**Background**
Hotels want towels, water and small orders taken to guest rooms at night, when one clerk is on duty. Our customer leases and services robots for hotel groups. It needs a self-driving delivery robot: staff load it and key in a room, and the robot takes the lift, opens its cargo door for the guest and returns to its dock. We assemble small service machines, 2,000 of these a year.

**Goals**
- Carry 10 kg in at least 15 litres of space, which a guest reaches without stooping below 500 mm.
- Travel at 1 m/s or more and work eight hours on a charge.
- Turn on the spot. Climb 1 in 12 ramps, and cross lift gaps of 30 mm and steps of 10 mm.
- Detect stairs in time to stop from full speed, and stop on touching something ahead.
- Open the door within 5 s. It closes with no more than 75 N, reverses on a trapped hand and stays shut without power.
- Have a touchscreen of at least 7 inches.

**Constraints**
- At most 550 mm across, 1,100 mm high and 60 kg empty.
- Withstand 200 N down on the top, 150 N against the door and 150 N on the emergency stop.
- The emergency stop sits at least 700 mm above the floor and cuts drive power without relying on software.
- The existing dock has two flat contacts, one above the other, centred 128 and 152 mm above the floor. It supplies 48 V systems at 3 A.
- The lifts answer a 433 MHz serial radio.
- Indoor use on carpet and tile. Spilt drinks must not reach the electronics.
- One person changes the battery with the robot standing.
- Our line uses hand tools. It has no welding, and no time for adhesives to cure.

## Design

## What the corridor asks

I allow 50 kg empty, so 60 kg loaded, or 589 N. A 1 in 12 ramp needs 589 × 0.083 = 49 N of push.

The lift step is harder. A 75 mm castor meeting a 10 mm step needs √(37.5² − 27.5²)/27.5 = 0.93 of its load as push. The door and stop loads test balance as well as strength: a 150 N push at door height would tip or roll a robot this light.

## Standing on six wheels

Two driven wheels on the centre axis turn a round body on the spot. The choice is how many castors to add.

| Layout | Nearest tipping edge from the centre |
|---|---|
| Two castors on the centreline, 500 mm base | 111 mm |
| The same, 550 mm base | 129 mm |
| Four castors, 500 mm base | 122 mm |

Two castors need the full width allowed to gain 7 mm, and any push off the centreline then leans on a sprung drive wheel. I take four, at ±146 by ±65 mm, which swivel just inside the skirt.

Six rigid wheels would lift the driven pair over a hollow. Each drive wheel therefore trails on a swing arm, with 11 mm of droop and 5 mm of bump before its rubber buffers. The spring gives 14.7 N/mm × 9 mm = 132 N. It acts 55 mm from the pivot and the axle 100 mm, so 73 N reaches the tyre. With about 32 N of wheel, arm and clamp, each tyre presses with 105 N. Braking or reversing lifts the arm about its pivot, 46 mm above the floor, and leaves 105/(1 + 0.6 × 46/100) = 82.3 N at friction 0.6.

| | Needed | Available |
|---|---|---|
| Push on the ramp | 49 N plus rolling drag | 2 × 82.3 × 0.6 = 99 N of grip, even in reverse |
| Torque per wheel, without drag | 49 × 0.07 / 2 = 1.7 N m | 8.5 N m rated |
| Speed | 1 m/s | 164 rpm × 0.44 m = 1.2 m/s |

Grip is the limit, not torque. The wheels are bought 48 V hub motors with their drivers inside, which leaves the middle of the base for the battery.

## Where the door goes

- **Hinged:** it swings about 280 mm into the corridor and towards the guest.
- **Rising:** its top would reach 866 + 315 = 1,181 mm, over the height limit and through the lid.
- **Sinking:** it needs 315 mm of free height under the sill, which the 500 mm reach limit provides anyway.

I let it sink. The bin's clear mouth runs from 555 to 822 mm above the floor. Open, the door carrier stops at 190 mm, 3 mm above the battery cover. The curved door runs at 190 mm radius, between the bin's lip at 184 mm and the shell.

A steel U-frame carries the door on four acetal sliders in two aluminium rails. The upper and lower sliders are 212 mm apart. With the belt pulling up to 290 mm from the far rail and 36 mm behind the sliders, friction would have to reach 212/(2 × 326) = 0.33 to jam it.

The frame is 4 mm sheet. In 3 mm, a central 150 N on the door would put 75 N on each side, at most 124 MPa at a screw hole. A push at one edge would nearly double that, to about the steel's 235 MPa yield, before the door meets the bin's lip 3 mm behind it. The fourth millimetre leaves 248 × (3/4)² = 140 MPa.

A T5 belt on a 20-tooth pulley moves 100 mm a turn. The worm gear motor's 60 rpm would give 100 mm/s; I count on 95 under load, so a stroke takes 315/95 = 3.3 s. The driver limits current to 0.94 A: 0.78 N m over 15.9 mm is 49 N. The moving parts weigh about 12 N. The worm holds the door without power, and a safety edge under the bin's roof reverses it.

## A frame that carries, shells that cover

Load-bearing shells would need heavy ribs where the door must pass. Instead an 8 mm steel plate carries the wheels and battery, and its 9 kg lies 100 mm above the floor. Six pillars hold the deck, and four slotted posts hold the bin and head plate.

The column narrows from 242 mm radius at its foot to 212 mm at the waist and widens again to 226 mm, so a one-piece moulding would trap its core. Two halves release along the driving axis and lap at the sides.

| Pieces | Material | Process | What it asks of the shape |
|---|---|---|---|
| Shells, skirts, hood, bin, badge, door trim, LED carriers | ABS | injection moulding | even walls, draft, hidden gates |
| Top cap, screen frame, scoop | PC-ABS | injection moulding | openings along the tool's pull |
| Door, sensor window, light diffuser | PC | injection moulding | polished or opal faces |
| Bottom plate, door carrier | mild steel | laser, bending where needed, zinc | flat blanks |
| Small brackets | galvanised steel, 2 mm | laser and bend | simple bends |
| Deck, head plate, bin shelf | aluminium 5052 | laser and bend | threads tapped in a jig |
| Swing arms, pivot forks | aluminium 6061 | sawn and milled | cuts from few sides |
| Posts, rails | aluminium 6063 | sawn profile | constant section |
| Sliders, contact block | acetal | sawn, drilled | plain prisms |
| Charge contacts | brass, nickelled | laser | countersunk screws |

At 2,000 a year the outer pieces justify moulds. Most hidden ones stay as sheet and bar.

## Seeing, touching and stopping

At 99 N of grip a loaded robot slows at 1.65 m/s² and stops from 1.2 m/s in 0.44 m. Two range sensors tilted 45° see the floor 840 mm ahead of the castors. A laser scanner, depth camera and sonars cover obstacles.

The whole front skirt is the bumper. Two springs hold it out with 12 N, and its ribs reach a safety edge on the bottom plate after 0.5 mm. Its 4 mm stroke detects contact but absorbs little. The controller therefore slows the robot when the scanner sees people near, to a speed that impact tests must set before release; this costs trip time.

Either contact of the emergency stop shuts the door's supply at once. The wheels brake. Then one contact drops the main contactor after 1.1 s and the other the wheels' transistors after 1.3 s, without the controller.

## Power and wiring

The pack holds 48 V × 12 Ah = 576 Wh. At a mean 70 W that is 8.2 h. The dock refills it in about 12/3 = 4 h with the robot switched off, and more slowly with it on. A blocking diode keeps the exposed contacts dead away from the dock.

Wheel leads leave through the hollow axles with slack for the suspension. One trunk climbs the right front post, clear of the door. Computer, router, screen, sensors, castors and door motor are bought.

## Building and servicing

The base is built first: castors, suspension, wheels, battery, power board. The deck follows with its electronics and posts, then rails, door, bin and head plate. Skirts, scoop, shells and top close it. Screws, clips, press fits and tape hold everything.

To change the battery, one person removes the rear skirt (two screws), frees its switch leads, removes the battery stop (two screws), unplugs the pack and slides it out.

## Check against the brief

| Target | Result | Verdict |
|---|---|---|
| 550 across, 1,100 high | 500 and about 980 mm | met |
| 60 kg empty | 50 kg estimated | to be weighed |
| 10 kg, 15 litres, reach above 500 mm | about 19 litres, from 555 mm | size met; load to be tested |
| 1 m/s, turn on the spot | 1.2 m/s, central axle | met |
| Eight hours | 8.2 h with a new pack, but 576/90 = 6.4 h with wheel brakes held off | missed with brakes; to outlast ageing too, fit a pack above 90 × 8/(48 × 0.8) = 18.8 Ah, wider but no taller under the open door; its room and the draw are to be checked |
| Ramp 1 in 12 | 99 N of grip for 49 N plus drag | met at friction 0.6 if drag stays below 50 N |
| Carpet and tile | rubber tyres and castors | drag on carpet and grip on tile to be tested |
| 30 mm gap, 10 mm step | see below | gap and rolling step to be tested; step missed from rest, even at friction 0.6 |
| Stairs, touch | 840 mm of sight for a 0.44 m stop; skirt senses contact up to 240 mm | stairs and low contact to be tested; touch missed above the skirt, where the whole front, up to the hood, must gain contact sensing |
| Door 5 s, 75 N, reversal, locked | 3.3 s, 49 N, safety edge, worm | time and steady drive force met; peak force on a hand, reversal and locking to be tested |
| 7 inch screen | 8.4 inch | met |
| 200 N top, 150 N door, 150 N stop | frame carries cap and door; stop sits in the shell | top to be tested; door and stop missed |
| Stop height and independence | 790 mm, timed hardware cut-off | height met; cut-off to be tested |
| Dock, lift radio | contacts at 128 and 152 mm, about 4 mm behind the skirt's face; 433 MHz | heights and radio band met; the customer must confirm the dock's reach and polarity; charging and the lifts' answer to be tested |
| Spills | 8 mm dam, felt wiper, screen gasket | to be tested |
| Battery change, line limits | four screws, robot standing; no welding or curing | met |

The weak spots are these:

- **Steps at a crawl.** The front castors carry about 190 N loaded, so a 10 mm step asks up to 0.93 × 190 = 177 N. On a slick floor, at friction 0.4, the tyres pull only about 100 N, so the controller has the robot take sills rolling. The driven tyres then meet the step too, and from rest need friction of √(70² − 60²)/60 = 0.60 at any spring load, before drag, so even the 0.6 I count on falls short. Stopped at a sill, the robot backs off and takes a run at it, and waits first if that needs more speed than people nearby allow. The speed of the run must be found by trial before release.
- **Sideways shoves.** I estimate that about 84 N at the cap tips it loaded, and 491 × 0.122/0.858 = 70 N empty, still to be tested. A narrow, tall body costs this. A wider base, low ballast and anti-tip feet that clear steps and ramps must keep it standing at 150 N on door or stop; their sizes have to be worked out, and ballast asks still more push at a step.
- **No parking brake.** Staff can push it clear after a stop, but it must not be left on a ramp. The hub motors must gain spring-applied brakes with a hand release, above 70 × 9.81 × 0.083 × 0.07/2 = 2.0 N m each, as ballast may bring the loaded robot to 70 kg; this may widen the hubs, and their room and the reach of the release have to be worked out. Holding them off takes about 10 W each, which raises the mean draw to as much as 90 W and calls for a larger pack.
- **Hard starts.** Full torque from rest lifts the front, so the controller ramps it.

Not yet in the model below:

- **Holding up release:** wheel brakes and the larger pack they need, balance, touch sensing above the skirt.

design.py (build123d, millimetres) builds the pieces and their assembly, and ends with product, the parts list, where each made piece names the folder of its shop programs. Its other words: bodies: what moves as one, the first standing still; joins: how the copies of a body hold; joints: a tree, each at 0 in the pose drawn; stops: copies that meet at the end of a range; couples: gears, screws, belts and cables; rolls: how it runs on the floor; springs: their two ends; order: each copy with the way it comes from, and how far; show: about six seconds of the product at work; along: threaded on before the wire is fixed; bends: pressed aside as the other moves; carries: the load of its use; yearly: how many are made in a year; spec: the ratings, loads, sizes and flows of such a product; drives: what moves each axis; tools: tool points with their payload; harnesses: wires and cables with their ends, holds and runs, cut to length. Part 1 of 4:

FILE: design.py
"""Hotel delivery robot. The cargo door faces +x; the robot drives toward -x, its front."""

import functools
import math

from build123d import *


# ---------------------------------------------------------------- skin
WALL = 4  # shells
PANEL = 3  # all other large mouldings
SEAM = 0.6
LAP = 4
BUMPER_STROKE = 4  # the front skirt floats, and is the bumper
TAPE = 0.2  # adhesive tape under panels
SKIRT = [(229, 30), (236, 43), (242, 68), (247.5, 115), (250, 170), (249.3, 210), (247, 240.4)]  # radius, height
SHELL = [(244.5, 250), (242, 259), (234, 292), (225, 345), (216, 430), (212.5, 520), (212, 600), (214, 700), (220, 790), (226, 846), (231, 890)]
RING_R, RING_Z, RING_TOP = 246, 241, 259
TONGUE, TONGUE_R = 3, 240.2  # the shells' foot drops behind the light ring
RIM_Z, BEVEL_H, BEVEL_IN = 878, 32, 15
UNROLL_R = 210  # rim outlines are drawn flat and wrapped at this radius
SILL_Z, OPENING_HALF, SILL_CORNER, SHOULDER_CORNER = 516, 150, 42, 68
REAR_BORE = [(195.5, 240), (195.5, 740), (208.5, 850), (208.5, 900)]
FRONT_BORE = [(202, 320), (202, 800), (208.5, 850), (208.5, 900)]
SCOOP_EDGE = [(0, 706), (42, 709), (80, 722), (110, 750), (131, 792), (150, 836), (178, 868), (220, RIM_Z)]
SCOOP_R, SCOOP_HALF, SCOOP_Z = 201, 166, (690, 866)
SCOOP_END_X = 110  # its side edges end in flat lands
WINDOW, WINDOW_Z, WINDOW_T = (140, 40), 770, 1.5
GROOVE_R, GROOVE_Z, GROOVE_H, GROOVE_END = 186, 288, 24, 62  # scanner groove
FRONT_SONAR_R, FRONT_SONAR_Y, FRONT_SONAR_Z, FRONT_SONAR_HOLE = 212.5, 70, 645, 16
REAR_SONAR_Y, REAR_SONAR_PITCH, REAR_SONAR_Z = 59, 23, 214
CONTACT_Z, CONTACT_PITCH, CONTACT_BLOCK = 140, 24, (64, 48)
MAIN_ANGLE, MAIN_Z, BUTTON_HOLE = 46, 170, 16.25
STOP_R, STOP_ANGLE, STOP_Z, STOP_LEAN = 220, 112, 790, 5.4  # the stop button stands proud of the right shoulder, at a hand's height
BADGE, BADGE_Z, BADGE_T, BADGE_SINK, BADGE_PEG_Y = (242, 156), 386, 2, 1, 60
DOOR_R, DOOR_HALF, DOOR_Z = 190, 139, (508, 866)
TRIM_Z, TRIM_T = (510, 528), 3
CAP_R, CAP_Z, CAP_TOP, CAP_EDGE = 206.5, 858, 895, 10
POD_R = 184
FACE_TOP, FACE_SLOPE, FACE_W, FACE_L = (-36, 0, 978), 21.5, 236, 185
FACE = Plane(FACE_TOP, x_dir=(math.cos(math.radians(FACE_SLOPE)), 0, -math.sin(math.radians(FACE_SLOPE))), z_dir=(math.sin(math.radians(FACE_SLOPE)), 0, math.cos(math.radians(FACE_SLOPE))))
DISPLAY, DISPLAY_AT = (138, 180), 93  # down the slope, across
SCREEN_BOSSES = [(DISPLAY_AT + u, v) for u in (-48, 48) for v in (-106, 106)]
SCREEN_BOSS_H, GASKET_W, GASKET_T = 9, 3, 4
HOOD_CROWN = [(-30, 978.5), (-96, 966), (-170, 929)]
HOOD_SEAM_X, HOOD_EDGE = -37.2, 12
HOOD_CLIPS, CLIP_R, CLIP_W, CLIP_DROP, CLIP_CATCH = (110, 180, 250), 181.5, 12, 16, 10
SOUND_X, MEMBRANE_D, MEMBRANE_T = -68, 18, 0.3

SPEAKER_X, SPEAKER_CUT, SPEAKER_PITCH = -92, 48, 42

# ---------------------------------------------------------------- base
CLEAR = {3: 3.4, 4: 4.5, 5: 5.5, 6: 6.6}
COUNTERSINK = 6.8  # for ISO 10642 M3
DOWEL, DOWEL_DRILL, DOWEL_TIGHT, DOWEL_SLIP = (6, 12), 5.8, 5.97, 6.1  # ISO 2338; its tight hole is reamed, its slip hole drilled and plated
ROD_THREAD, TAP_RUN_OUT, ROD_CHAMFER, LEAD_IN = 15, 3, 0.5, 0.5
SHEET = 2  # all small brackets
PLATE_Z, PLATE_T, PLATE_R = 100, 8, 230
PLATE_TOP = PLATE_Z + PLATE_T
DECK_T, DECK_R = 6, 243
DECK_Z = RING_Z - DECK_T
PILLAR_D, PILLARS = 20, [(105, -165), (105, 165), (-125, -118), (-125, 118), (-198, -60), (-198, 60)]
CASTOR_X, CASTOR_Y, CASTOR_D, CASTOR_W, CASTOR_TRAIL, CASTOR_PITCH = 146, 65, 75, 25, 24, 48  # they swivel just inside the skirt's foot, with the bumper pressed in
TRACK, TYRE_D, TYRE_W, DRUM_D = 380, 140, 45, 120
AXLE_Z, AXLE_D, AXLE_FLATS, AXLE_BORE, AXLE_IN = TYRE_D / 2, 16, 12, 7.5, 57
AXLE_SEAT, AXLE_SLOT, CLAMP_L, CLAMP_H, CLAMP_PITCH = 5, AXLE_D + 0.1, 46, 16, 32
CLAMP_COUNTERBORE = (11, 6.4)  # DIN 974; the sunk heads leave the buffer its stroke under the bottom plate
SWING_Y, SWING_W, SWING_H, SWING_NOSE, SWING_TAIL = 150, 25, 35, -138, 50  # each wheel trails on a swing arm
SWING_TOP, CLAMP_Z = AXLE_Z - AXLE_FLATS / 2 + AXLE_SEAT, AXLE_Z + AXLE_FLATS / 2 - AXLE_SEAT
PIVOT_X, PIVOT_Z, PIVOT_D, PIVOT_L, PIVOT_THREAD = -100, 46, 12, 40, 10  # ISO 7379
BUSH_D, BUSH_L, BUSH_FLANGE, BUSH_PRESS, BUSH_PLAY = 14, 12, 1, 0.06, 0.04
FORK_T, FORK_H, FORK_IN, FORK_OUT, FORK_DEEP = 25, 65, -29, 26, 38
FORK_GAP, FORK_SCREW_PITCH, FORK_DOWEL_PITCH = SWING_W + 2 * BUSH_FLANGE + 0.2, 18, 42
FORK_MIDDLE, DOWEL_SEAT = (FORK_IN + FORK_OUT) / 2, 7
BUFFER_D, BUFFER_TIP, BUFFER_H, NOSE_BUFFER_X, TAIL_BUFFER_X = 25, 18, 30, -126.5, 38
PAD_L, NOSE_STEP, TAIL_STEP = 25, 3, 6  # the buffers meet these pads after 11 of droop and 5 of bump at the wheel
SPRING_D, SPRING_WIRE, SPRING_COILS, SPRING_FREE = 16, 2.5, 11, 55
SPRING_X, SPRING_POCKET_D, SPRING_POCKET = -45, 19, 15
SPRING_Z = SWING_TOP - SPRING_POCKET
SPRING_L = PLATE_Z - SPRING_Z
STAY, STAY_X, STAY_Y, STAY_Z, STAY_PITCH, STAY_THREAD = (12, 20, 62), 163, 145, 46, 10, 10  # each skirt is screwed to two stays, from outside
WELL_D, WELL_WALL = 12, 2.5
BUMPER_PIN, BUMPER_HOLE = (6, 16), 7  # ISO 7379 in ISO 273 coarse: the screws retain the bumper, its tongues guide it
BUMPER_SPRING_D, BUMPER_SPRING_WIRE, BUMPER_SPRING_COILS, BUMPER_SPRING_FREE = 9, 0.7, 5, 20  # 0.86 N/mm, 6 N as fitted
BUMPER_SPRING_L = BUMPER_PIN[1] - PANEL
EDGE, EDGE_ARC, EDGE_GAP, EDGE_RIBS, EDGE_SOCKET_Y = 8, 100, 0.5, (-140, 0, 140), -28  # ribs in the bumper press the safety edge on the plate's rim
BATTERY, BATTERY_X, BATTERY_PAD, BATTERY_PLAY = (240, 190, 75), 75, 2, 0.5
COVER_SIDE, COVER_END = BATTERY[1] / 2 + BATTERY_PLAY + SHEET, BATTERY_X - BATTERY[0] / 2 - BATTERY_PLAY - SHEET
COVER_L, COVER_H, COVER_FLAP = 180, BATTERY[2] + BATTERY_PAD + SHEET, (140, 55)
COVER_SCREWS = [(x, y) for x in (-70, 70) for y in (-109, 109)]
BATTERY_STOP_X, BATTERY_STOP_FOOT = BATTERY_X + BATTERY[0] / 2 + BATTERY_PLAY, [(210, -28), (210, 28)]
ROUTER, ROUTER_X, ROUTER_PITCH = (70, 100, 24), -5, 114
RESISTOR_X, RESISTOR_Y, RESISTOR_SCREWS = 62, 78, [(-20, -10.7), (20, 10.7)]
DROP_X, DROP_PITCH = 213, 28
GROMMET_X, GROMMET_Y, GROMMET_HOLE = -61, 40, 20
CONTACT_X, CONTACT_BLOCK_T, CONTACT, CONTACT_STUD_Y, CONTACT_SCREW_Y = -222, 20, (50, 12, 3), 16, 24
CONTACT_NUT_H, CONTACT_POCKET = 2.4, (7, 3)  # a nut in this pocket clamps each contact to its fully threaded terminal screw, metal on metal
LUG_X = CONTACT_X + 2 * CONTACT_NUT_H  # two nuts lift each lug clear of the bracket
CONTACT_FOOT = [(-203, -20), (-203, 20)]
SONAR_BRACKET_R, SONAR_FOOT_R, SONAR_PAIR_PITCH, SONAR_PAIR_L = 231.5, 218, 28, 17  # the transducers end flush with the skirt
SCANNER_X, SCANNER_PITCH = -194, 40
COMPUTER, COMPUTER_AT, COMPUTER_PITCH = (110, 96, 46), (-12, -56), (80, 108)
FAN_AT, FAN_PITCH, FAN_BORE, FAN_T = (72, 72), 50, 57, 15
DECK_WAYS = [((89, -28), (42, 110)), ((-135, 62), (36, 60)), ((-135, -62), (36, 60))]  # cable openings: centre, size
WAY_CORNER = 12
BOARD_T, BOARD_INSET, STANDOFF_H = 1.6, 5, 8
POWER_BOARD, MOTION_BOARD, HEAD_BOARD = (110, 200), (130, 90), (80, 110)
POWER_AT, MOTION_AT, HEAD_AT = (-129, 0), (-40, 60), (0, 0)  # no board lies under the door's way
TAB_T, TAB_W = 3, 18
SKIRT_LOW_TABS = [(95, -195), (95, 195)]  # tongues that lie on the bottom plate
SKIRT_TOP_TABS, SKIRT_PLAY = [(228, 0), (60, -215), (60, 215)], 0.6  # and under the deck
LED_R, LED_WALL, LED_EARS, LED_EAR_R, LED_FEED = 224.5, 2.5, (25, 90, 155), 213, 95
LED_SHELF_Z, LED_LIP_R, LED_LIP_H = RING_Z + 3, (233.5, 236.5), 1  # the carrier's lip drops into the diffuser's groove

# ---------------------------------------------------------------- upper frame and door drive
POST, POST_X, POST_Y, POST_LIP = 20, 95, 132, 1.6  # 20 x 20 profile, slot 6
POST_HOLE, POST_DOWEL_PITCH = 5.1, POST - POST_LIP  # two dowels in the mouths of its slots keep a post square
HEAD_Z, HEAD_T = 838, 4
HEAD_TOP = HEAD_Z + HEAD_T
POST_L = HEAD_Z - RING_Z
SHELL_TABS = [(76, -186), (76, 186)]
SCOOP_TABS = [(168, -70), (168, 70)]
CAP_SCREWS = [(-58, -135), (-58, 135), (-150, -36), (-150, 36)]
CAP_RESTS = [(45, -186), (45, 186)]
CAP_STANDOFF = CAP_TOP - PANEL - HEAD_TOP
HEAD_WAYS = [((-126, side * 116), (30, 44)) for side in (-1, 1)]
BIN_SHELF_Z, BIN_SHELF_T, BIN_SHELF_R, BIN_SHELF_SCREW_Z = 545, 3, 183, 522
BULKHEAD_X, BULKHEAD_TOP, BULKHEAD_HALF = -140, 750, 106
SCOOP_PEG_D, SCOOP_PEG_WALL, SCOOP_PEG_Z = 16, 1.3, 700  # two hollow pegs rest the scoop's foot on the bulkhead
BIN, BIN_Z, BIN_BACK, BIN_R, BIN_WALL, BIN_CORNER = (240, 290), 690, -128, 184, 2.5, 16
BIN_BOSSES = [(y, z) for y in (-70, 70) for z in (590, 735)]
DAM, FELT_W = 8, 5  # the door presses the felt in by a fifth
DOOR_EDGE, DOOR_EDGE_HALF, DOOR_EDGE_X, DOOR_EDGE_HOLE = 10, 104, 166, 10
BIN_TOP = BIN_Z + BIN[1] / 2
LAMP_Y, LAMP_Z, LAMP_D, LAMP_BACK = 70, 800, 20, 18
RAIL_X, RAIL_DEEP, RAIL_BACK, RAIL_WALL, RAIL_MOUTH = POST_X + POST / 2, 13, 3, 2, 9
RAIL_SCREWS = (40, 210, 390, 560)
SLIDER_L, SLIDER_PITCH, SLIDER_PLAY, END_PAD = 64, 40, 0.2, 3
STROKE = 315
SLIDER_Z = (RING_Z + END_PAD + STROKE + SLIDER_L / 2, HEAD_Z - END_PAD - SLIDER_L / 2)
CARRIER_X, CARRIER_T, CARRIER_Z = 119.5, 4, (505, 833)
DOOR_BOSS_Z = (540, 660, 750)
EAR_Y, EAR_Z, ARM_H, FLAG_H = 165, 634, 40, 20
EAR_SCREWS = [(155, EAR_Z + k * 13) for k in (-1, 1)]
DRIVE_X, DRIVE_Y, PULLEY_Z = 60, POST_Y + POST / 2, 270
BELT_PITCH, BELT_W, BELT_TEETH, PULLEY_TEETH = 5, 10, 184, 20  # T5
PULLEY_R = BELT_PITCH * PULLEY_TEETH / (2 * math.pi)
BELT_SPAN = BELT_PITCH * (BELT_TEETH - PULLEY_TEETH) / 2
BELT_Y, BELT_BACK, BELT_TIP = DRIVE_Y + 16, 0.5, 1.7
IDLER_Z, IDLER_PLATE_T = PULLEY_Z + BELT_SPAN, 4
BELT_CLAMP_Z, BELT_CLAMP_PITCH, BELT_SQUEEZE = EAR_Z, 14, 0.3
GEARBOX_SCREWS = [(u, v) for u in (-35, 13) for v in (-15, 15)]
MOTOR_PLATE_SCREWS, IDLER_PLATE_SCREWS = (-12, 22), (-12, 12)
END_SWITCH_Z, END_SWITCH_PITCH, END_SWITCH_T = (EAR_Z - STROKE, EAR_Z), 12, 10
FLAG_X, FLAG_GAP = 101, 2.5  # the flag's tip, and its gap over the end switches' faces
CAMERA_TILT, CAMERA_BEND, CAMERA_DOWN, CAMERA_PITCH = 20, (-166, HEAD_Z - SHEET / 2), 52, 45
CAMERA_FOOT = [(-182, -20), (-182, 20)]
STAIR_TILT, STAIR_BEND, STAIR_DOWN = 45, (-180, 808), 16
STAIR_Y, STAIR_W, STAIR_PITCH, STAIR_FOOT_X = 57, 20, 10, -152

UP = (Align.CENTER, Align.CENTER, Align.MIN)
DOWN = (Align.CENTER, Align.CENTER, Align.MAX)
SIDES = (-1, 1)
PX, NX, PY, NY, PZ, NZ = (1, 0, 0), (-1, 0, 0), (0, 1, 0), (0, -1, 0), (0, 0, 1), (0, 0, -1)
MERIDIAN = Plane((0, 0, 0), x_dir=NX, z_dir=PY)  # radius, height


# ================================================================ shared forms
def polar(r, angle, z=0):
    return (r * math.cos(math.radians(angle)), r * math.sin(math.radians(angle)), z)


def grid(dx, dy, about=(0, 0)):
    return [(about[0] + i * dx / 2, about[1] + j * dy / 2) for i in SIDES for j in SIDES]


def both_ends(places):
    return [(end * x, end * y) for end in (1, -1) for x, y in places]


def on(point, way=PZ, along=None):
    """A place whose z points `way`; on upright faces its x points up."""
    return Plane(point, x_dir=along or (PX if way[2] else PZ), z_dir=way).location


def bearing(y, r):
    return math.degrees(math.asin(y / r))


def radius_at(rows, z):
    (r0, z0), (r1, z1) = next(pair for pair in zip(rows, rows[1:]) if z <= pair[1][1])
    return r0 + (r1 - r0) * (z - z0) / (z1 - z0)


def block(x0, x1, y0, y1, z0, z1):
    return Solid.make_box(x1 - x0, y1 - y0, z1 - z0, Plane((x0, y0, z0)))


def turned(points):
    """A body of revolution about z from (radius, height) corners."""
    with BuildPart() as body:
        with BuildSketch(MERIDIAN):
            Polygon(*points, align=None)
        revolve(axis=Axis.Z)
    return body.part


def drum(rows, grow=0):
    return turned([(0, rows[0][1]), *[(r + grow, z) for r, z in rows], (0, rows[-1][1])])


def barrel(rows, inset=0, past=0):
    """A smooth body of revolution; `past` lengthens it at both ends."""
    points = [(r - inset, z) for r, z in rows]
    (r0, z0), (r1, z1) = points[0], points[-1]
    ends = [(r1, z1 + past), (0, z1 + past), (0, z0 - past), (r0, z0 - past)]
    with BuildPart() as body:
        with BuildSketch(MERIDIAN):
            with BuildLine():
                Spline(*points)
                Polyline(*([points[-1], *ends, points[0]] if past else ends))
            make_face()
        revolve(axis=Axis.Z)
    return body.part


def window(size, z, corner, x0, x1, y=0, draft=1):
    """A rounded prism along x that widens outward; `size` holds at x1."""
    lean = (x1 - x0) * math.tan(math.radians(draft))
    with BuildPart() as prism:
        for x, less in ((x0, lean), (x1, 0)):
            with BuildSketch(Plane.YZ.offset(x)):
                with Locations((y, z)):
                    RectangleRounded(size[0] - 2 * less, size[1] - 2 * less, corner - less)
        loft(ruled=True)
    return prism.part


def pin(d, start, way, length, draft=1):
    """A drafted peg, boss or core pin, `d` across at its start."""
    return Solid.make_cone(d / 2, d / 2 + length * math.tan(math.radians(draft)), length, Plane(start, z_dir=way))


def wall_tabs(places, z, way=PZ, slotted=True):
    """Tabs that reach in from a wall along the mould's pull; each sits on two ribs at height z."""
    with BuildPart() as tab:
        for x, half, low, high in ((-7, TAB_W / 2, 0.9, TAB_T - 0.08), (90, TAB_W / 2 + 2, -0.2, TAB_T + 1)):
            with BuildSketch(Plane.YZ.offset(x)):
                Polygon((-half, low), (half, low), (half, high), (-half, high), align=None)
        loft(ruled=True)
        add([block(-7, 70, y - 0.75, y + 0.75, 0, 1.5) for y in (-3.5, 3.5)])
        if slotted:
            with BuildSketch():
                Polygon((-8, -2.45), (0, -2.25), (0, 2.25), (-8, 2.45), align=None)
                Circle(2.25)
            extrude(amount=2 * TAB_T, mode=Mode.SUBTRACT)
    return [Plane((*at, z), x_dir=PX, z_dir=way).location * tab.part for at in places]


# ================================================================ shells and skirts; each half is built facing +x
def rim_line(front):
    """Half of a shell's upper edge, unrolled."""
    end = math.radians(100) * UNROLL_R
    with BuildLine() as line:
        if front:
            Spline(*SCOOP_EDGE, tangents=((1, 0), (1, 0)))
            Line(SCOOP_EDGE[-1], (end, RIM_Z))
        else:
            sill = Line((0, SILL_Z), (OPENING_HALF - SILL_CORNER, SILL_Z))
            corner = JernArc(sill @ 1, sill % 1, SILL_CORNER, 90)
            jamb = Line(corner @ 1, (OPENING_HALF, RIM_Z - SHOULDER_CORNER))
            shoulder = JernArc(jamb @ 1, jamb % 1, SHOULDER_CORNER, -90)
            Line(shoulder @ 1, (end, RIM_Z))
    return line.wire()


def above_rim(front, depth=0):
    """All that lies above a shell's bevelled rim, sunk into it by `depth`."""
    line, steps = rim_line(front), 44
    half = []
    for k in range(steps + 1):
        at, along = line @ (k / steps), line % (k / steps)
        half.append((math.degrees((at.X + depth * along.Y) / UNROLL_R), at.Y - depth * along.X, radius_at(SHELL, at.Y - BEVEL_H) - 0.6 * depth * along.X))
    edge = [(-a, z, r) for a, z, r in half[:0:-1]] + half
    spread = [100 * k / steps for k in range(-steps, steps + 1)]
    rings = [
        [polar(420, a, 1000) for a in spread],
        [polar(r + BEVEL_IN / 3, a, z - BEVEL_H * 4 / 3) for a, z, r in edge],
        [polar(r - BEVEL_IN, a, z) for a, z, r in edge],
        [polar(170, a, z) for a, z, r in edge],
        [polar(30, a, 450) for a in spread],
    ]
    return Solid.make_loft([Wire([Edge.make_spline([Vector(p) for p in ring], parameters=list(range(len(ring)))), Edge.make_line(ring[-1], ring[0])]) for ring in rings], ruled=True)


def scanner_groove(grow=0):
    half = GROOVE_H / 2 + grow
    ring = turned([(GROOVE_R - grow, GROOVE_Z - half), (260, GROOVE_Z - half - 2.5), (260, GROOVE_Z + half + 2.5), (GROOVE_R - grow, GROOVE_Z + half)])
    return ring - block(-300, GROOVE_END - grow, -300, 300, 200, 400)


def scanner_notch():
    return window((54, 44), GROOVE_Z, 2, 160, 221, draft=-1)


def shell_room(front, wall):
    """The hollow of a shell."""
    with BuildPart() as room:
        add(barrel(SHELL, wall, past=60))
        add(drum([(TONGUE_R + 1.2 - wall, 180), (TONGUE_R + 1.2 - wall, 960)]), mode=Mode.INTERSECT)
        add(above_rim(front, wall), mode=Mode.SUBTRACT)
        if front:
            add(scanner_groove(wall), mode=Mode.SUBTRACT)
    return room.part


def lap_cut(rows, wall, front, stroke=0):
    """What the side seams take from a half: the front keeps an inner tongue, the rear is rebated for it and its stroke."""
    if front:
        return block(-300, SEAM / 2 + stroke, -300, 300, 0, 950) - (barrel(rows, wall / 2 + 0.15, past=5) - block(-310, -LAP, -310, 310, -10, 960))
    return block(-300, SEAM / 2, -300, 300, 0, 950) + (barrel(rows, wall / 2 - 0.15, past=5) - block(LAP + 0.5 + stroke, 310, -310, 310, -10, 960))


def shell_half(front):
    tabs = wall_tabs(SHELL_TABS, HEAD_TOP)
    with BuildPart() as half:
        add(barrel(SHELL))
        add(above_rim(front), mode=Mode.SUBTRACT)
        add(shell_room(front, WALL) - tabs, mode=Mode.SUBTRACT)
        add(drum(FRONT_BORE if front else REAR_BORE) - tabs, mode=Mode.SUBTRACT)
        add(lap_cut(SHELL, WALL, front), mode=Mode.SUBTRACT)
        foot = RING_TOP - TONGUE
        add(turned([(0, 200), (260, 200), (260, RING_TOP), (TONGUE_R, RING_TOP), (TONGUE_R, foot), (0, foot)]), mode=Mode.SUBTRACT)
    return half.part


def make_rear_shell():
    with BuildPart() as shell:
        add(shell_half(False))
        add(window((BADGE[0] + 4, BADGE[1] + 4), BADGE_Z, 10, 165, 240) - barrel(SHELL, BADGE_SINK), mode=Mode.SUBTRACT)
        add([pin(4.2, (195, side * BADGE_PEG_Y, BADGE_Z), (1, 0, 0), 25, 0.5) for side in SIDES], mode=Mode.SUBTRACT)
    return shell.part


STOP_PLACE = Rot(0, 0, STOP_ANGLE) * Pos(STOP_R, 0, STOP_Z) * Rot(0, 90 + STOP_LEAN, 0)
FRONT_SONARS = [Rot(0, 0, 180 - side * bearing(FRONT_SONAR_Y, FRONT_SONAR_R)) * on((FRONT_SONAR_R, 0, FRONT_SONAR_Z), PX) for side in SIDES]
SHELL_HOLES = [(Plane(Rot(0, 0, 180) * at), d) for at, d in [(STOP_PLACE, BUTTON_HOLE), *[(at, FRONT_SONAR_HOLE) for at in FRONT_SONARS]]]


def make_front_shell(drilled=True):
    with BuildPart() as shell:
        add(shell_half(True))
        add(scanner_groove(), mode=Mode.SUBTRACT)
        add(scanner_notch(), mode=Mode.SUBTRACT)
        if drilled:  # square to the wall, for the stop button and the sonars
            add([Solid.make_cylinder(d / 2, 3 * WALL, at.offset(-2 * WALL)) for at, d in SHELL_HOLES], mode=Mode.SUBTRACT)
    return shell.part


def make_badge_panel():
    with BuildPart() as badge:
        add(window(BADGE, BADGE_Z, 8, 165, 240, draft=-0.6))
        add(barrel(SHELL, BADGE_SINK - TAPE - BADGE_T), mode=Mode.INTERSECT)
        pegs = [pin(3.9, (204, side * BADGE_PEG_Y, BADGE_Z), (1, 0, 0), 20) for side in SIDES]
        add(barrel(SHELL, BADGE_SINK - TAPE) - pegs, mode=Mode.SUBTRACT)
    return badge.part


def skirt_seats(front, out=0):
    """The backs of a skirt's two screw wells; the bumper's stand off their stays by its springs."""
    return [(STAY_X + front * BUMPER_SPRING_L + out, side * STAY_Y, STAY_Z) for side in SIDES]


def skirt_wells(front):
    return [pin(WELL_D, at, PX, 130) for at in skirt_seats(front, PANEL)] + [pin(BUMPER_HOLE if front else CLEAR[5], at, PX, 2 * PANEL) for at in skirt_seats(front)]


def skirt_half(front):
    tongues = wall_tabs(SKIRT_LOW_TABS, PLATE_TOP, slotted=False) + wall_tabs(SKIRT_TOP_TABS, DECK_Z - SKIRT_PLAY, NZ, slotted=False)
    with BuildPart() as half:
        add(barrel(SKIRT))
        add(barrel(SKIRT, PANEL, past=5) - tongues - [pin(WELL_D + 2 * WELL_WALL, at, PX, 50) for at in skirt_seats(front)], mode=Mode.SUBTRACT)
        add(skirt_wells(front), mode=Mode.SUBTRACT)  # in the tucked-in foot
        add(lap_cut(SKIRT, PANEL, front, BUMPER_STROKE), mode=Mode.SUBTRACT)
    return half.part


SONAR_TURNS = [Rot(0, 0, side * bearing(REAR_SONAR_Y, SONAR_BRACKET_R + SONAR_PAIR_L)) for side in SIDES]
SONAR_PAIRS = [turn * on((SONAR_BRACKET_R, 0, REAR_SONAR_Z), PX, PY) for turn in SONAR_TURNS]


def make_rear_skirt(drilled=True):
    eyes = [(at * Pos(k * REAR_SONAR_PITCH / 2, 0, SONAR_PAIR_L - PANEL / 2)).position for at in SONAR_PAIRS for k in SIDES]
    with BuildPart() as skirt:
        add(skirt_half(False))
        add([pin(11, (225, eye.Y, eye.Z), PX, 30) for eye in eyes], mode=Mode.SUBTRACT)
        if drilled:  # 16 mm panel hole of the main switch
            add(Solid.make_cylinder(BUTTON_HOLE / 2, 20, Plane(polar(240, MAIN_ANGLE, MAIN_Z), z_dir=polar(1, MAIN_ANGLE))), mode=Mode.SUBTRACT)
    return skirt.part


def make_front_skirt():
    tips = PLATE_R + EDGE + EDGE_GAP
    with BuildPart() as skirt:
        add([window((24, 2.4), PLATE_Z + PLATE_T / 2, 0.8, x - 12, x + 18, y, 0.6) for y in EDGE_RIBS for x in [math.sqrt(tips**2 - y**2)]])
        add(barrel(SKIRT, PANEL / 2), mode=Mode.INTERSECT)
        add(drum([(tips, PLATE_Z), (tips, PLATE_TOP)]), mode=Mode.SUBTRACT)
        add(skirt_half(True))
        add(window((CONTACT_BLOCK[0] + 2, CONTACT_BLOCK[1] + 2), CONTACT_Z, 1.5, 230, 255), mode=Mode.SUBTRACT)
    return skirt.part


# ================================================================ light ring, in halves
def ring_lip(play=0):
    near, far, tip = LED_LIP_R[0] - play, LED_LIP_R[1] + play, LED_SHELF_Z - LED_LIP_H - play
    return turned([(near, LED_SHELF_Z), (near + 0.1, tip), (far - 0.1, tip), (far, LED_SHELF_Z)])


def make_ring_diffuser():
    inner = TONGUE_R + 0.3
    with BuildPart() as ring:
        add(turned([(LED_R + 6, RING_Z), (RING_R + 0.1, RING_Z), (RING_R, RING_Z + 8), (inner + 3, RING_TOP), (inner, RING_TOP), (inner - 0.2, LED_SHELF_Z), (LED_R + 6, LED_SHELF_Z)]))
        add(ring_lip(0.15), mode=Mode.SUBTRACT)
        add(block(-300, 300, -300, SEAM / 2, 200, 300), mode=Mode.SUBTRACT)
    return ring.part


def make_led_carrier():
    inner, outer, shelf = LED_R - LED_WALL, LED_LIP_R[1], LED_SHELF_Z
    with BuildPart() as carrier:
        add(turned([(inner, RING_Z), (LED_R, RING_Z), (LED_R, shelf), (outer, shelf), (outer, shelf + LED_WALL), (LED_R, shelf + LED_WALL), (LED_R - 0.1, RING_TOP - 1), (inner + 0.3, RING_TOP - 1)]))
        add(ring_lip())
        add(block(-300, 300, -300, SEAM / 2, 200, 300), mode=Mode.SUBTRACT)
        with BuildSketch(Plane.XY.offset(RING_Z)):
            with Locations(*[Rot(0, 0, a) * Pos(LED_EAR_R, 0) for a in LED_EARS]):
                with Locations((2, 0)):
                    RectangleRounded(16, 12, 1)
                Circle(CLEAR[3] / 2, mode=Mode.SUBTRACT)
        extrude(amount=LED_WALL)
    return carrier.part


# ================================================================ curved panels
def sleeve(r, thick):
    return turned([(r - thick, 400), (r, 400), (r, 900), (r - thick, 900)])


def curved_panel(r, thick, half, heights, corner):
    edge_x = math.sqrt((r - thick) ** 2 - half**2) - 2
    lean = (r + 1 - edge_x) * math.tan(math.radians(0.6))
    with BuildPart() as panel:
        add(window((2 * (half - lean), heights[1] - heights[0] - lean), sum(heights) / 2, corner, edge_x, r + 1, draft=-0.6))
        add(sleeve(r, thick), mode=Mode.INTERSECT)
    return panel.part


def make_cargo_door():
    seat = CARRIER_X + CARRIER_T
    starts = [(seat, side * POST_Y, z) for side in SIDES for z in DOOR_BOSS_Z]
    with BuildPart() as door:
        add([pin(7.2, start, (1, 0, 0), 22) for start in starts])
        add(drum([(DOOR_R - PANEL / 2, 400), (DOOR_R - PANEL / 2, 900)]), mode=Mode.INTERSECT)
        add(curved_panel(DOOR_R, PANEL, DOOR_HALF, DOOR_Z, 4))
        add([pin(2.9, start, (1, 0, 0), 8.7, -0.5) for start in starts], mode=Mode.SUBTRACT)
    return door.part


def make_door_trim():
    with BuildPart() as trim:
        add(curved_panel(DOOR_R + TAPE + TRIM_T, TRIM_T, DOOR_HALF - 2, TRIM_Z, 2))
    return trim.part


def make_front_scoop():
    tips = [(BIN_SHELF_T - BULKHEAD_X, y, SCOOP_PEG_Z) for _, y in SCOOP_TABS]
    with BuildPart() as scoop:
        add(wall_tabs(SCOOP_TABS, HEAD_TOP))
        add([pin(SCOOP_PEG_D, tip, PX, 50, 0.6) for tip in tips])  # behind the shell
        add([pin(SCOOP_PEG_D - 2 * SCOOP_PEG_WALL, tip, PX, 50, -0.5) for tip in tips], mode=Mode.SUBTRACT)
        add(drum([(SCOOP_R - PANEL / 2, 400), (SCOOP_R - PANEL / 2, 900)]), mode=Mode.INTERSECT)
        add(curved_panel(SCOOP_R, PANEL, SCOOP_HALF, SCOOP_Z, 10))
        split(bisect_by=Plane.YZ.offset(SCOOP_END_X))
        add(window((WINDOW[0] - 8, WINDOW[1] - 8), WINDOW_Z, 4, 180, 205), mode=Mode.SUBTRACT)
        floor = SCOOP_R - WINDOW_T - TAPE
        add(window((WINDOW[0] + 1.2, WINDOW[1] + 1.2), WINDOW_Z, 6.6, 180, 205) - drum([(floor, 400), (floor, 900)]), mode=Mode.SUBTRACT)
    return scoop.part


def make_sensor_window():
    with BuildPart() as pane:
        add(curved_panel(SCOOP_R, WINDOW_T, WINDOW[0] / 2, (WINDOW_Z - WINDOW[1] / 2, WINDOW_Z + WINDOW[1] / 2), 6))
    return pane.part


# ================================================================ top
@functools.cache
def pod(wall=0, hood=False):
    """The wedge on the cap: a round foot, the sloping screen face, and the hood's crown behind it."""
    inset, z = 0.55 * wall, CAP_TOP - 1 - wall
    corners = (-41, 41, 135, 225, 319)
    foot = Wire([Edge.make_three_point_arc(*(polar(POD_R - inset, t, z) for t in (a, (a + b) / 2, b))) for a, b in zip(corners, corners[1:])])
    half, low, high = FACE_W / 2 - inset, FACE_L - inset, inset - 55
    a, b, c, d, tip = (FACE.from_local_coords(p) - Vector(0, 0, wall) for p in ((low, -half), (low, half), (high, half), (high, -half), (high - 36, 0)))
    top = Wire([Edge.make_line(a, b), Edge.make_line(b, c), Edge.make_three_point_arc(c, tip, d), Edge.make_line(d, a)])
    crown = [(x, h - wall) for x, h in HOOD_CROWN]
    with BuildPart() as body:
        add(Solid.make_loft([foot, top], ruled=True))
        with BuildSketch(Plane.XZ):
            with BuildLine():
                ThreePointArc(*crown)
                Polyline(crown[-1], (crown[-1][0], 1050), (crown[0][0], 1050), crown[0])
            make_face()
        extrude(amount=200, both=True, mode=Mode.SUBTRACT)
        if hood:
            add(block(HOOD_SEAM_X + 3 + wall, 300, -300, 300, 800, 1100), mode=Mode.SUBTRACT)
            fillet([e for e in body.edges() if e.center().Z > z + 5 and e.center().X < -100 and abs(e.center().Y) > 100], 60 - wall)
            fillet([e for e in body.edges() if e.bounding_box().min.Z > z + 5 and e.center().X < HOOD_SEAM_X], HOOD_EDGE - wall)
    return body.part


def hood_side(shift, floor):
    """All on the hood's side of its seam, above `floor`."""
    lean = lambda z: HOOD_SEAM_X + shift + (z - FACE_TOP[2]) * math.tan(math.radians(1))
    with BuildPart() as side:
        with BuildSketch(Plane.XZ):
            Polygon((-250, floor), (lean(floor), floor), (lean(1050), 1050), (-250, 1050), align=None)
        extrude(amount=250, both=True)
    return side.part


def cap_body(wall=0):
    low = CAP_Z - bool(wall)
    with BuildPart() as body:
        add(pod(wall))
        add(hood_side(wall, 800), mode=Mode.SUBTRACT)
        add(FACE.location * block(-20, FACE_L + 0.5 - wall, -150, 150, -PANEL - wall, 30), mode=Mode.SUBTRACT)
        with BuildSketch(MERIDIAN) as section:
            Polygon((0, low), (CAP_R - wall, low), (CAP_R - 1.5 - wall, CAP_TOP - wall), (0, CAP_TOP - wall), align=None)
            fillet(section.vertices().group_by(Axis.Y)[-1].sort_by(Axis.X)[-1], CAP_EDGE - wall)
        revolve(axis=Axis.Z)
    return body.part


def cap_openings():
    """Screen window, boss holes, speaker cut-out, screw holes and the slots of the hood's clips."""
    ledge = lambda u, v: tuple(FACE.from_local_coords((u, v, -1.5 * PANEL)))[:2]
    with BuildPart() as openings:
        with BuildSketch(Plane.XY.offset(CAP_TOP - PANEL - 1)):
            with Locations(ledge(DISPLAY_AT, 0)):
                RectangleRounded(DISPLAY[0], DISPLAY[1] + 8, 2)
            with Locations(*[ledge(*at) for at in SCREEN_BOSSES]):
                Circle(4.5)
            with Locations((SPEAKER_X, 0)):
                Circle(SPEAKER_CUT / 2)
            with Locations(*CAP_SCREWS):
                Circle(CLEAR[4] / 2)
            with Locations(*[Rot(0, 0, a) * Pos(CLIP_R - 1.5, 0) for a in HOOD_CLIPS]):
                Rectangle(3.2, CLIP_W + 0.6)
        extrude(amount=100)
    return openings.part


def clip_keeper(angle):
    """The rib under the cap whose edge a clip of the hood catches."""
    face, root, edge = CLIP_R + 0.1, CAP_TOP - PANEL, CAP_TOP - CLIP_CATCH
    with BuildPart() as keeper:
        with BuildSketch(Plane.XY.offset(root)):
            with Locations(Rot(0, 0, angle) * Pos(face + 1.1, 0)):
                Rectangle(2.2, CLIP_W + 6)
        extrude(amount=edge - root, taper=0.5)
    return keeper.part


def make_top_cap():
    bosses = grid(SPEAKER_PITCH, SPEAKER_PITCH, (SPEAKER_X, 0))
    with BuildPart() as cap:
        add(cap_body())
        add(cap_body(PANEL), mode=Mode.SUBTRACT)
        add([pin(6.4, (*at, CAP_TOP - 8), PZ, 6) for at in bosses])
        add([pin(2.3, (*at, CAP_TOP + 1), NZ, 10, 0.5) for at in bosses], mode=Mode.SUBTRACT)
        add(cap_openings(), mode=Mode.SUBTRACT)
        add([clip_keeper(a) for a in HOOD_CLIPS])
    return cap.part


def hood_clip(angle):
    """Pressing the hood's flanks in by a millimetre frees the two side clips."""
    catch, barb = CAP_TOP - CLIP_CATCH - 0.2, 0.8
    with BuildPart() as clip:
        with BuildSketch(Plane.XZ.rotated((0, 0, angle))):
            Polygon((CLIP_R, CAP_TOP + 1), (CLIP_R - 2.2, CAP_TOP + 2.5), (CLIP_R - 2, CAP_TOP - CLIP_DROP), (CLIP_R - 0.8, CAP_TOP - CLIP_DROP), (CLIP_R + barb, catch - 0.6), (CLIP_R + barb, catch), (CLIP_R, catch), align=None)
        extrude(amount=CLIP_W / 2, both=True)
    return clip.part


def make_hood():
    with BuildPart() as hood:
        add(pod(0, True))
        add(hood_side(-SEAM, CAP_TOP), mode=Mode.INTERSECT)
        add(pod(PANEL, True), mode=Mode.SUBTRACT)
        add([hood_clip(a) for a in HOOD_CLIPS])
        add([pin(4, (SOUND_X, side * 3.5, 960), PZ, 20) for side in SIDES], mode=Mode.SUBTRACT)  # sound holes
    return hood.part


def make_screen_frame():
    tip = -PANEL - SCREEN_BOSS_H
    with BuildPart() as frame:
        with BuildSketch(Plane.XY.offset(-PANEL)):
            with Locations((FACE_L / 2 + 0.3, 0)):
                RectangleRounded(FACE_L - 0.6, FACE_W + 1, 3)
            with Locations((DISPLAY_AT, 0)):
                RectangleRounded(*DISPLAY, 2, mode=Mode.SUBTRACT)
        extrude(amount=PANEL)
        fillet(frame.edges().group_by(Axis.Z)[-1], 1.5)
        add([pin(6.2, (*at, tip), PZ, SCREEN_BOSS_H + 1) for at in SCREEN_BOSSES])
        add([pin(2.4, (*at, tip), PZ, SCREEN_BOSS_H, -0.5) for at in SCREEN_BOSSES], mode=Mode.SUBTRACT)
    return frame.part


# ================================================================ sheet and plate
def holes(places, d):
    """Cuts round holes from the sketch in hand."""
    for at in places:
        add(Pos(*at) * Face(Wire.make_circle(d / 2)), mode=Mode.SUBTRACT)


def bores(places, way, d, depth):
    """Cuts round holes from the part in hand."""
    add([Solid.make_cylinder(d / 2, depth, Plane(at, z_dir=way)) for at in places], mode=Mode.SUBTRACT)


def folded(plane, corners, width, t=SHEET):
    """Sheet bent along the middle line through `corners`, inside radius t, `width` wide about the plane."""
    points = [Vector(*corner) for corner in corners]
    lefts = [Vector(PZ).cross(b - a).normalized() for a, b in zip(points, points[1:])]
    with BuildPart() as sheet:
        with BuildSketch(plane):
            with BuildLine():
                for face in (-t / 2, t / 2):
                    at = points[0] + lefts[0] * face
                    for corner, a, b in zip(points[1:], lefts, lefts[1:]):
                        radius = math.copysign(1.5 * t, a.cross(b).Z)
                        centre = corner + (a + b) * (radius / (1 + a.dot(b)))
                        bend = [centre + way * (face - radius) for way in (a, (a + b).normalized(), b)]
                        Line(at, bend[0])
                        at = ThreePointArc(*bend) @ 1
                    Line(at, points[-1] + lefts[-1] * face)
                for end in (0, -1):
                    Line(points[end] - lefts[end] * t / 2, points[end] + lefts[end] * t / 2)
            make_face()
        extrude(amount=width / 2, both=True)
    return sheet.part


def hat(half, height, foot):
    """Middle line of a hat section; `half` and `height` are outside sizes."""
    web, low, high = half - SHEET / 2, SHEET / 2, height - SHEET / 2
    return [(-half - foot, low), (-web, low), (-web, high), (web, high), (web, low), (half + foot, low)]


def board_holes(size, about=(0, 0)):
    """One in each corner, and on a long board a pair in the middle."""
    across = size[0] - 2 * BOARD_INSET
    return grid(across, size[1] - 2 * BOARD_INSET, about) + [(about[0] + side * across / 2, about[1]) for side in SIDES if size[1] > 150]


CASTORS = grid(2 * CASTOR_X, 2 * CASTOR_Y)
CASTOR_HOLES = [at for castor in CASTORS for at in grid(CASTOR_PITCH, CASTOR_PITCH, castor)]
FORK_HOLES, FORK_DOWELS = ([(PIVOT_X, side * (SWING_Y + FORK_MIDDLE + k * pitch / 2)) for side in SIDES for k in SIDES] for pitch in (FORK_SCREW_PITCH, FORK_DOWEL_PITCH))
BUFFERS = [(x, side * SWING_Y) for side in SIDES for x in (NOSE_BUFFER_X, TAIL_BUFFER_X)]
SPRINGS = [(SPRING_X, side * SWING_Y) for side in SIDES]
STAYS = grid(2 * STAY_X - STAY[0], 2 * STAY_Y)
STAY_HOLES = [(x, y + k * STAY_PITCH / 2) for x, y in STAYS for k in SIDES]
GROMMETS = [(GROMMET_X, k * GROMMET_Y) for k in (-1, 0, 1)]
POSTS = grid(2 * POST_X, 2 * POST_Y)
POST_DOWELS = [(x, y + k * POST_DOWEL_PITCH / 2) for x, y in POSTS for k in SIDES]
HEAD_DOWELS = POST_DOWELS[4:]  # the posts that carry the rails
COVER_HOLES = [(BATTERY_X + x, y) for x, y in COVER_SCREWS]
RESISTOR_HOLES = [(RESISTOR_X + x, side * RESISTOR_Y - y) for side in SIDES for x, y in RESISTOR_SCREWS]
DROP_HOLES = grid(2 * DROP_X, DROP_PITCH)
SONAR_FOOT = [(SONAR_FOOT_R, k * SONAR_PAIR_PITCH / 2) for k in SIDES]
SONAR_BRACKET_SCREWS = [tuple((turn * Pos(*at)).position)[:2] for turn in SONAR_TURNS for at in SONAR_FOOT]
STAIR_FEET = [(STAIR_FOOT_X, side * STAIR_Y + k * STAIR_PITCH / 2) for side in SIDES for k in SIDES]
SCANNER_HOLES = grid(SCANNER_PITCH, SCANNER_PITCH, (SCANNER_X, 0))
COMPUTER_HOLES = grid(*COMPUTER_PITCH, COMPUTER_AT)
FAN_HOLES = grid(FAN_PITCH, FAN_PITCH, FAN_AT)
LED_HOLES = both_ends([polar(LED_EAR_R, a)[:2] for a in LED_EARS])


def make_bottom_plate():
    with BuildPart() as plate:
        with BuildSketch():
            Circle(PLATE_R)
            with GridLocations(0, TRACK + 28, 1, 2):  # wheel pockets
                RectangleRounded(TYRE_D + 8, 80, 6, mode=Mode.SUBTRACT)
            holes(GROMMETS, GROMMET_HOLE)
            holes(PILLARS + FORK_HOLES, CLEAR[6])
            holes(FORK_DOWELS, DOWEL_SLIP)
            holes(STAY_HOLES, CLEAR[4])
            holes(CASTOR_HOLES + BUFFERS + SPRINGS, 6)
            holes(COVER_HOLES, 5)
            holes(BATTERY_STOP_FOOT + CONTACT_FOOT, 4)
            holes(RESISTOR_HOLES + DROP_HOLES + board_holes(POWER_BOARD, POWER_AT), 3)
        extrude(amount=PLATE_T)
    return plate.part


def make_deck():
    with BuildSketch() as door_way:
        Circle(DOOR_R + 8)
        with Locations((CARRIER_X - 1.5, 0)):
            Rectangle(100, 2 * DOOR_HALF + 12, align=(Align.MIN, Align.CENTER), mode=Mode.INTERSECT)
        with Locations((CARRIER_X, -POST_Y), (CARRIER_X, POST_Y)):  # the door's lowest screws pass here
            Rectangle(9, 10)
    with BuildPart() as deck:
        with BuildSketch():
            Circle(DECK_R)
            with Locations((DECK_R + BUMPER_STROKE + PANEL - SKIRT[-1][0], 0)):  # its front edge ends the bumper's stroke
                Circle(DECK_R, mode=Mode.INTERSECT)
            add(door_way.sketch, mode=Mode.SUBTRACT)
            with GridLocations(0, 372, 1, 2):  # hand holes
                RectangleRounded(150, 32, 12, mode=Mode.SUBTRACT)
            for at, size in DECK_WAYS:
                with Locations(at):
                    RectangleRounded(*size, WAY_CORNER, mode=Mode.SUBTRACT)
            holes([FAN_AT], FAN_BORE)
            holes(PILLARS, CLEAR[6])
            holes(POSTS, POST_HOLE)
            holes(POST_DOWELS, DOWEL_TIGHT)
            holes(SCANNER_HOLES, CLEAR[3])
            holes(COMPUTER_HOLES + FAN_HOLES + SONAR_BRACKET_SCREWS, 4)
            holes(LED_HOLES + board_holes(MOTION_BOARD, MOTION_AT), 3)
        extrude(amount=DECK_T)
    return deck.part


def make_head_plate():
    with BuildPart() as plate:
        with BuildSketch():
            Circle(SCOOP_R - PANEL - 2)
            with Locations((POST_X + POST, 0)):  # the door passes behind here
                Rectangle(100, 400, align=(Align.MIN, Align.CENTER), mode=Mode.SUBTRACT)
            Circle(BIN_SHELF_R)
            RectangleRounded(172, 396, 8)
            for at, size in HEAD_WAYS:
                with Locations(at):
                    RectangleRounded(*size, WAY_CORNER, mode=Mode.SUBTRACT)
            holes([(DOOR_EDGE_X, 0)], DOOR_EDGE_HOLE + 2)
            holes(POSTS, POST_HOLE)
            holes(HEAD_DOWELS, DOWEL_TIGHT)
            holes(both_ends(SHELL_TABS) + [(-x, y) for x, y in SCOOP_TABS] + CAP_SCREWS + CAP_RESTS + CAMERA_FOOT + STAIR_FEET, 4)
            holes(board_holes(HEAD_BOARD, HEAD_AT), 3)
        extrude(amount=HEAD_T)
    return plate.part


def make_battery_cover():
    """Open at the rear: the pack slides out once the rear skirt and the battery stop are off."""
    end, top = COVER_END - BATTERY_X + SHEET / 2, COVER_H - SHEET / 2
    with BuildPart() as cover:
        add(folded(Plane.YZ, hat(COVER_SIDE, COVER_H, 20), COVER_L))
        add(folded(Plane.XZ, [(end, top - COVER_FLAP[1]), (end, top), (0, top)], COVER_FLAP[0]))
        bores([(*at, 0) for at in COVER_SCREWS], PZ, CLEAR[5], SHEET)
        bores([(ROUTER_X - BATTERY_X, side * ROUTER_PITCH / 2, COVER_H) for side in SIDES], NZ, 4, SHEET)
    return cover.part


def make_battery_stop():
    web, foot = BATTERY_STOP_X + SHEET / 2, PLATE_TOP + SHEET / 2
    with BuildPart() as stop:
        add(folded(Plane.XZ, [(web + 22, foot), (web, foot), (web, foot + 20)], 80))
        bores([(*at, PLATE_TOP) for at in BATTERY_STOP_FOOT], PZ, CLEAR[4], SHEET)
    return stop.part


def make_contact_bracket():
    web, foot = CONTACT_X + SHEET / 2, PLATE_TOP + SHEET / 2
    with BuildPart() as bracket:
        add(folded(Plane.XZ, [(web + 28, foot), (web, foot), (web, CONTACT_Z + 26)], CONTACT_BLOCK[0]))
        with BuildSketch(Plane.YZ.offset(CONTACT_X)):
            with Locations((0, CONTACT_Z)), GridLocations(0, CONTACT_PITCH, 1, 2):
                RectangleRounded(48, 14, 3)
        extrude(amount=SHEET, mode=Mode.SUBTRACT)
        bores([(CONTACT_X, side * CONTACT_SCREW_Y, CONTACT_Z) for side in SIDES], PX, CLEAR[4], SHEET)
        bores([(*at, PLATE_TOP) for at in CONTACT_FOOT], PZ, CLEAR[4], SHEET)
    return bracket.part


def countersinks(places):
    """Seats for ISO 10642 M3 heads, cut from the part in hand."""
    add([at * Solid.make_cone(COUNTERSINK / 2, CLEAR[3] / 2, (COUNTERSINK - CLEAR[3]) / 2, Plane((0, 0, 0), z_dir=NZ)) for at in places], mode=Mode.SUBTRACT)


def contact_blank():
    with BuildPart() as blank:
        with BuildSketch():
            RectangleRounded(*CONTACT[:2], 3)
        extrude(amount=CONTACT[2])
    return blank.part


def make_charge_contact():
    with BuildPart() as contact:
        add(contact_blank())
        bores([(side * CONTACT_STUD_Y, 0, 0) for side in SIDES], PZ, CLEAR[3], CONTACT[2])
        countersinks([Pos(side * CONTACT_STUD_Y, 0, CONTACT[2]) for side in SIDES])
    return contact.part


def make_contact_block():
    studs, (d, deep) = grid(2 * CONTACT_STUD_Y, CONTACT_PITCH), CONTACT_POCKET
    pocket = turned([(0, 0), (d / 2, 0), (d / 2, -deep), (0, -deep - 0.3 * d)])  # it ends in the drill's point
    with BuildPart() as insulator:
        Box(*CONTACT_BLOCK, CONTACT_BLOCK_T, align=UP)
        bores([(*at, 0) for at in studs], PZ, CLEAR[3], CONTACT_BLOCK_T)
        add([Pos(*at, CONTACT_BLOCK_T) * pocket for at in studs[:2]], mode=Mode.SUBTRACT)
        bores([(side * CONTACT_SCREW_Y, 0, 0) for side in SIDES], PZ, 4, CONTACT_BLOCK_T)
    return insulator.part


SONAR_PAIR_HOLES = [(SONAR_BRACKET_R - SHEET, k * SONAR_PAIR_PITCH / 2, REAR_SONAR_Z) for k in SIDES]


def make_rear_sonar_bracket():
    web, flange = SONAR_BRACKET_R - SHEET / 2, DECK_Z - SHEET / 2
    with BuildPart() as bracket:
        add(folded(Plane.XZ, [(web - 19, flange), (web, flange), (web, REAR_SONAR_Z - 7)], 42))
        bores(SONAR_PAIR_HOLES, PX, CLEAR[3], SHEET)
        bores([(*at, DECK_Z) for at in SONAR_FOOT], NZ, CLEAR[4], SHEET)
    return bracket.part


STAIR_PLACE = Pos(STAIR_BEND[0], 0, STAIR_BEND[1]) * Rot(0, -90 - STAIR_TILT, 0) * Pos(-STAIR_DOWN, 0, SHEET / 2)


def make_stair_bracket():
    (x, z), leg, tilt, foot = STAIR_BEND, STAIR_DOWN + 7, math.radians(STAIR_TILT), HEAD_Z - SHEET / 2
    with BuildPart() as bracket:
        add(folded(Plane.XZ, [(STAIR_FOOT_X + 7, foot), (x, foot), (x, z), (x + leg * math.sin(tilt), z - leg * math.cos(tilt))], STAIR_W))
        bores([(STAIR_FOOT_X, k * STAIR_PITCH / 2, HEAD_Z) for k in SIDES], NZ, CLEAR[4], SHEET)
        with Locations(STAIR_PLACE), GridLocations(0, STAIR_PITCH, 1, 2):
            Cylinder(CLEAR[3] / 2, 3 * SHEET, mode=Mode.SUBTRACT)
    return bracket.part

CAMERA_PLACE = Pos(CAMERA_BEND[0], 0, CAMERA_BEND[1]) * Rot(0, -90 - CAMERA_TILT, 0) * Pos(-CAMERA_DOWN, 0, SHEET / 2)


def make_camera_bracket():
    (x, z), leg, tilt = CAMERA_BEND, CAMERA_DOWN + 10, math.radians(CAMERA_TILT)
    with BuildPart() as bracket:
        add(folded(Plane.XZ, [(x - 24, z), (x, z), (x + leg * math.sin(tilt), z - leg * math.cos(tilt))], 60))
        bores([(*at, HEAD_Z) for at in CAMERA_FOOT], NZ, CLEAR[4], SHEET)
        with Locations(CAMERA_PLACE), GridLocations(0, CAMERA_PITCH, 1, 2):
            Cylinder(CLEAR[3] / 2, 3 * SHEET, mode=Mode.SUBTRACT)
    return bracket.part


def make_bin_shelf():
    t, half = BIN_SHELF_T, POST_Y - POST / 2
    level, side_y, back = BIN_SHELF_Z - t / 2, half - t / 2, BULKHEAD_X - t / 2
    with BuildPart() as shelf:
        with BuildSketch(Plane.XY.offset(BIN_SHELF_Z - t)):
            Circle(BIN_SHELF_R)
            Rectangle(BIN_SHELF_R + 1, 2 * (half - 3 * t), align=(Align.MIN, Align.CENTER), mode=Mode.INTERSECT)
        extrude(amount=t)
        add(folded(Plane.YZ, [(-side_y, BIN_SHELF_SCREW_Z - 10), (-side_y, level), (side_y, level), (side_y, BIN_SHELF_SCREW_Z - 10)], 2 * POST_X + POST, t))
        add(folded(Plane.XZ, [(0, level), (back, level), (back, BULKHEAD_TOP)], 2 * BULKHEAD_HALF, t))
        for side in SIDES:
            bores([(x * POST_X, side * half, BIN_SHELF_SCREW_Z) for x in SIDES], (0, -side, 0), CLEAR[5], t)
        bores([(BULKHEAD_X, *at) for at in BIN_BOSSES], NX, CLEAR[4], t)
    return shelf.part


SLIDER_HOLES = [(side * POST_Y, z + k * SLIDER_PITCH / 2) for side in SIDES for z in SLIDER_Z for k in SIDES]
DOOR_HOLES = [(side * POST_Y, z) for side in SIDES for z in DOOR_BOSS_Z]


def make_door_carrier():
    low, high = CARRIER_Z
    web, flag = CARRIER_X + CARRIER_T / 2, DRIVE_Y + END_SWITCH_T + FLAG_GAP + CARRIER_T / 2
    with BuildPart() as carrier:
        with BuildSketch(Plane.YZ.offset(CARRIER_X)) as outline:
            with Locations((0, (low + high) / 2)):
                Rectangle(2 * POST_Y + 18, high - low)
            with Locations((0, EAR_Z)):  # one ear takes the belt arm, the other is bent into a flag that covers the end switches
                Rectangle(EAR_Y, ARM_H, align=(Align.MIN, Align.CENTER))
                Rectangle(flag - 1.5 * CARRIER_T, FLAG_H, align=(Align.MAX, Align.CENTER))
            with Locations((0, low + 30)):
                Rectangle(2 * POST_Y - 18, high, align=(Align.CENTER, Align.MIN), mode=Mode.SUBTRACT)
            fillet(outline.vertices(), 3)
            holes(SLIDER_HOLES + EAR_SCREWS, CLEAR[4])
            holes(DOOR_HOLES, 3.9)
        extrude(amount=CARRIER_T)
        add(folded(Plane.XY.offset(EAR_Z), [(web, -POST_Y), (web, -flag), (FLAG_X, -flag)], FLAG_H, CARRIER_T))
    return carrier.part


BELT_FACE_X, BELT_CLAMP_X = DRIVE_X + PULLEY_R + BELT_BACK, DRIVE_X + PULLEY_R - BELT_TIP + BELT_SQUEEZE - SHEET


def make_belt_arm():
    """Its web stands upright, in the plane of the belt's pull."""
    near, far, inner = BELT_FACE_X + SHEET / 2, CARRIER_X - SHEET / 2, BELT_Y - 11
    with BuildPart() as arm:
        add(folded(Plane.XY.offset(EAR_Z), [(near, inner), (near, BELT_Y + 19), (far, EAR_Y), (far, inner)], ARM_H))
        bores([(CARRIER_X, *at) for at in EAR_SCREWS], NX, CLEAR[4], SHEET)
        bores([(BELT_FACE_X, BELT_Y + k * BELT_CLAMP_PITCH / 2, BELT_CLAMP_Z) for k in SIDES], PX, CLEAR[3], SHEET)
    return arm.part


def make_belt_clamp():
    with BuildPart() as clamp:
        with BuildSketch():
            RectangleRounded(BELT_W + 12, 26, 2)
            holes([(k * BELT_CLAMP_PITCH / 2, 0) for k in SIDES], CLEAR[3])
        extrude(amount=SHEET)
    return clamp.part


def make_motor_plate():
    """In the gear motor's frame: x down, y toward the front."""
    with BuildPart() as plate:
        with BuildSketch():
            with Locations((-11, -11)):
                RectangleRounded(64, 68, 4)
            holes([(0, 0)], 14)
            holes(GEARBOX_SCREWS + [(-up, DRIVE_X - POST_X) for up in MOTOR_PLATE_SCREWS], CLEAR[4])
        extrude(amount=SHEET)
    return plate.part


def make_idler_plate():
    """It slides along the post's slot to tension the belt, to 25 N a run."""
    with BuildPart() as plate:
        with BuildSketch() as outline:
            Polygon((-20, -45), (20, -45), (20, -22), (10, 10), (-10, 10), (-20, -22), align=None)
            fillet(outline.vertices(), 4)
            holes([(0, 0)], CLEAR[5])
            holes([(-up, DRIVE_X - POST_X) for up in IDLER_PLATE_SCREWS], CLEAR[4])
        extrude(amount=IDLER_PLATE_T)
    return plate.part


# ================================================================ machined and sawn pieces
def tapped(places, way, d, depth):
    """Blind threads with the tap drill's hole behind them, cut from the part in hand."""
    core = {4: 3.3, 6: 5}[d]
    bores(places, way, d, depth)
    bores(places, way, core, depth + TAP_RUN_OUT)
    add([Solid.make_cone(core / 2, 0, 0.3 * core, Plane(Vector(at) + Vector(way) * (depth + TAP_RUN_OUT), z_dir=way)) for at in places], mode=Mode.SUBTRACT)


def tapped_rod(d, length):
    with BuildPart() as rod:
        Cylinder(d / 2, length, align=UP)
        chamfer(rod.edges().filter_by(GeomType.CIRCLE), ROD_CHAMFER)
        tapped([(0, 0, 0)], PZ, 6, ROD_THREAD)
        tapped([(0, 0, length)], NZ, 6, ROD_THREAD)
    return rod.part


def make_pillar():
    return tapped_rod(PILLAR_D, DECK_Z - PLATE_TOP)
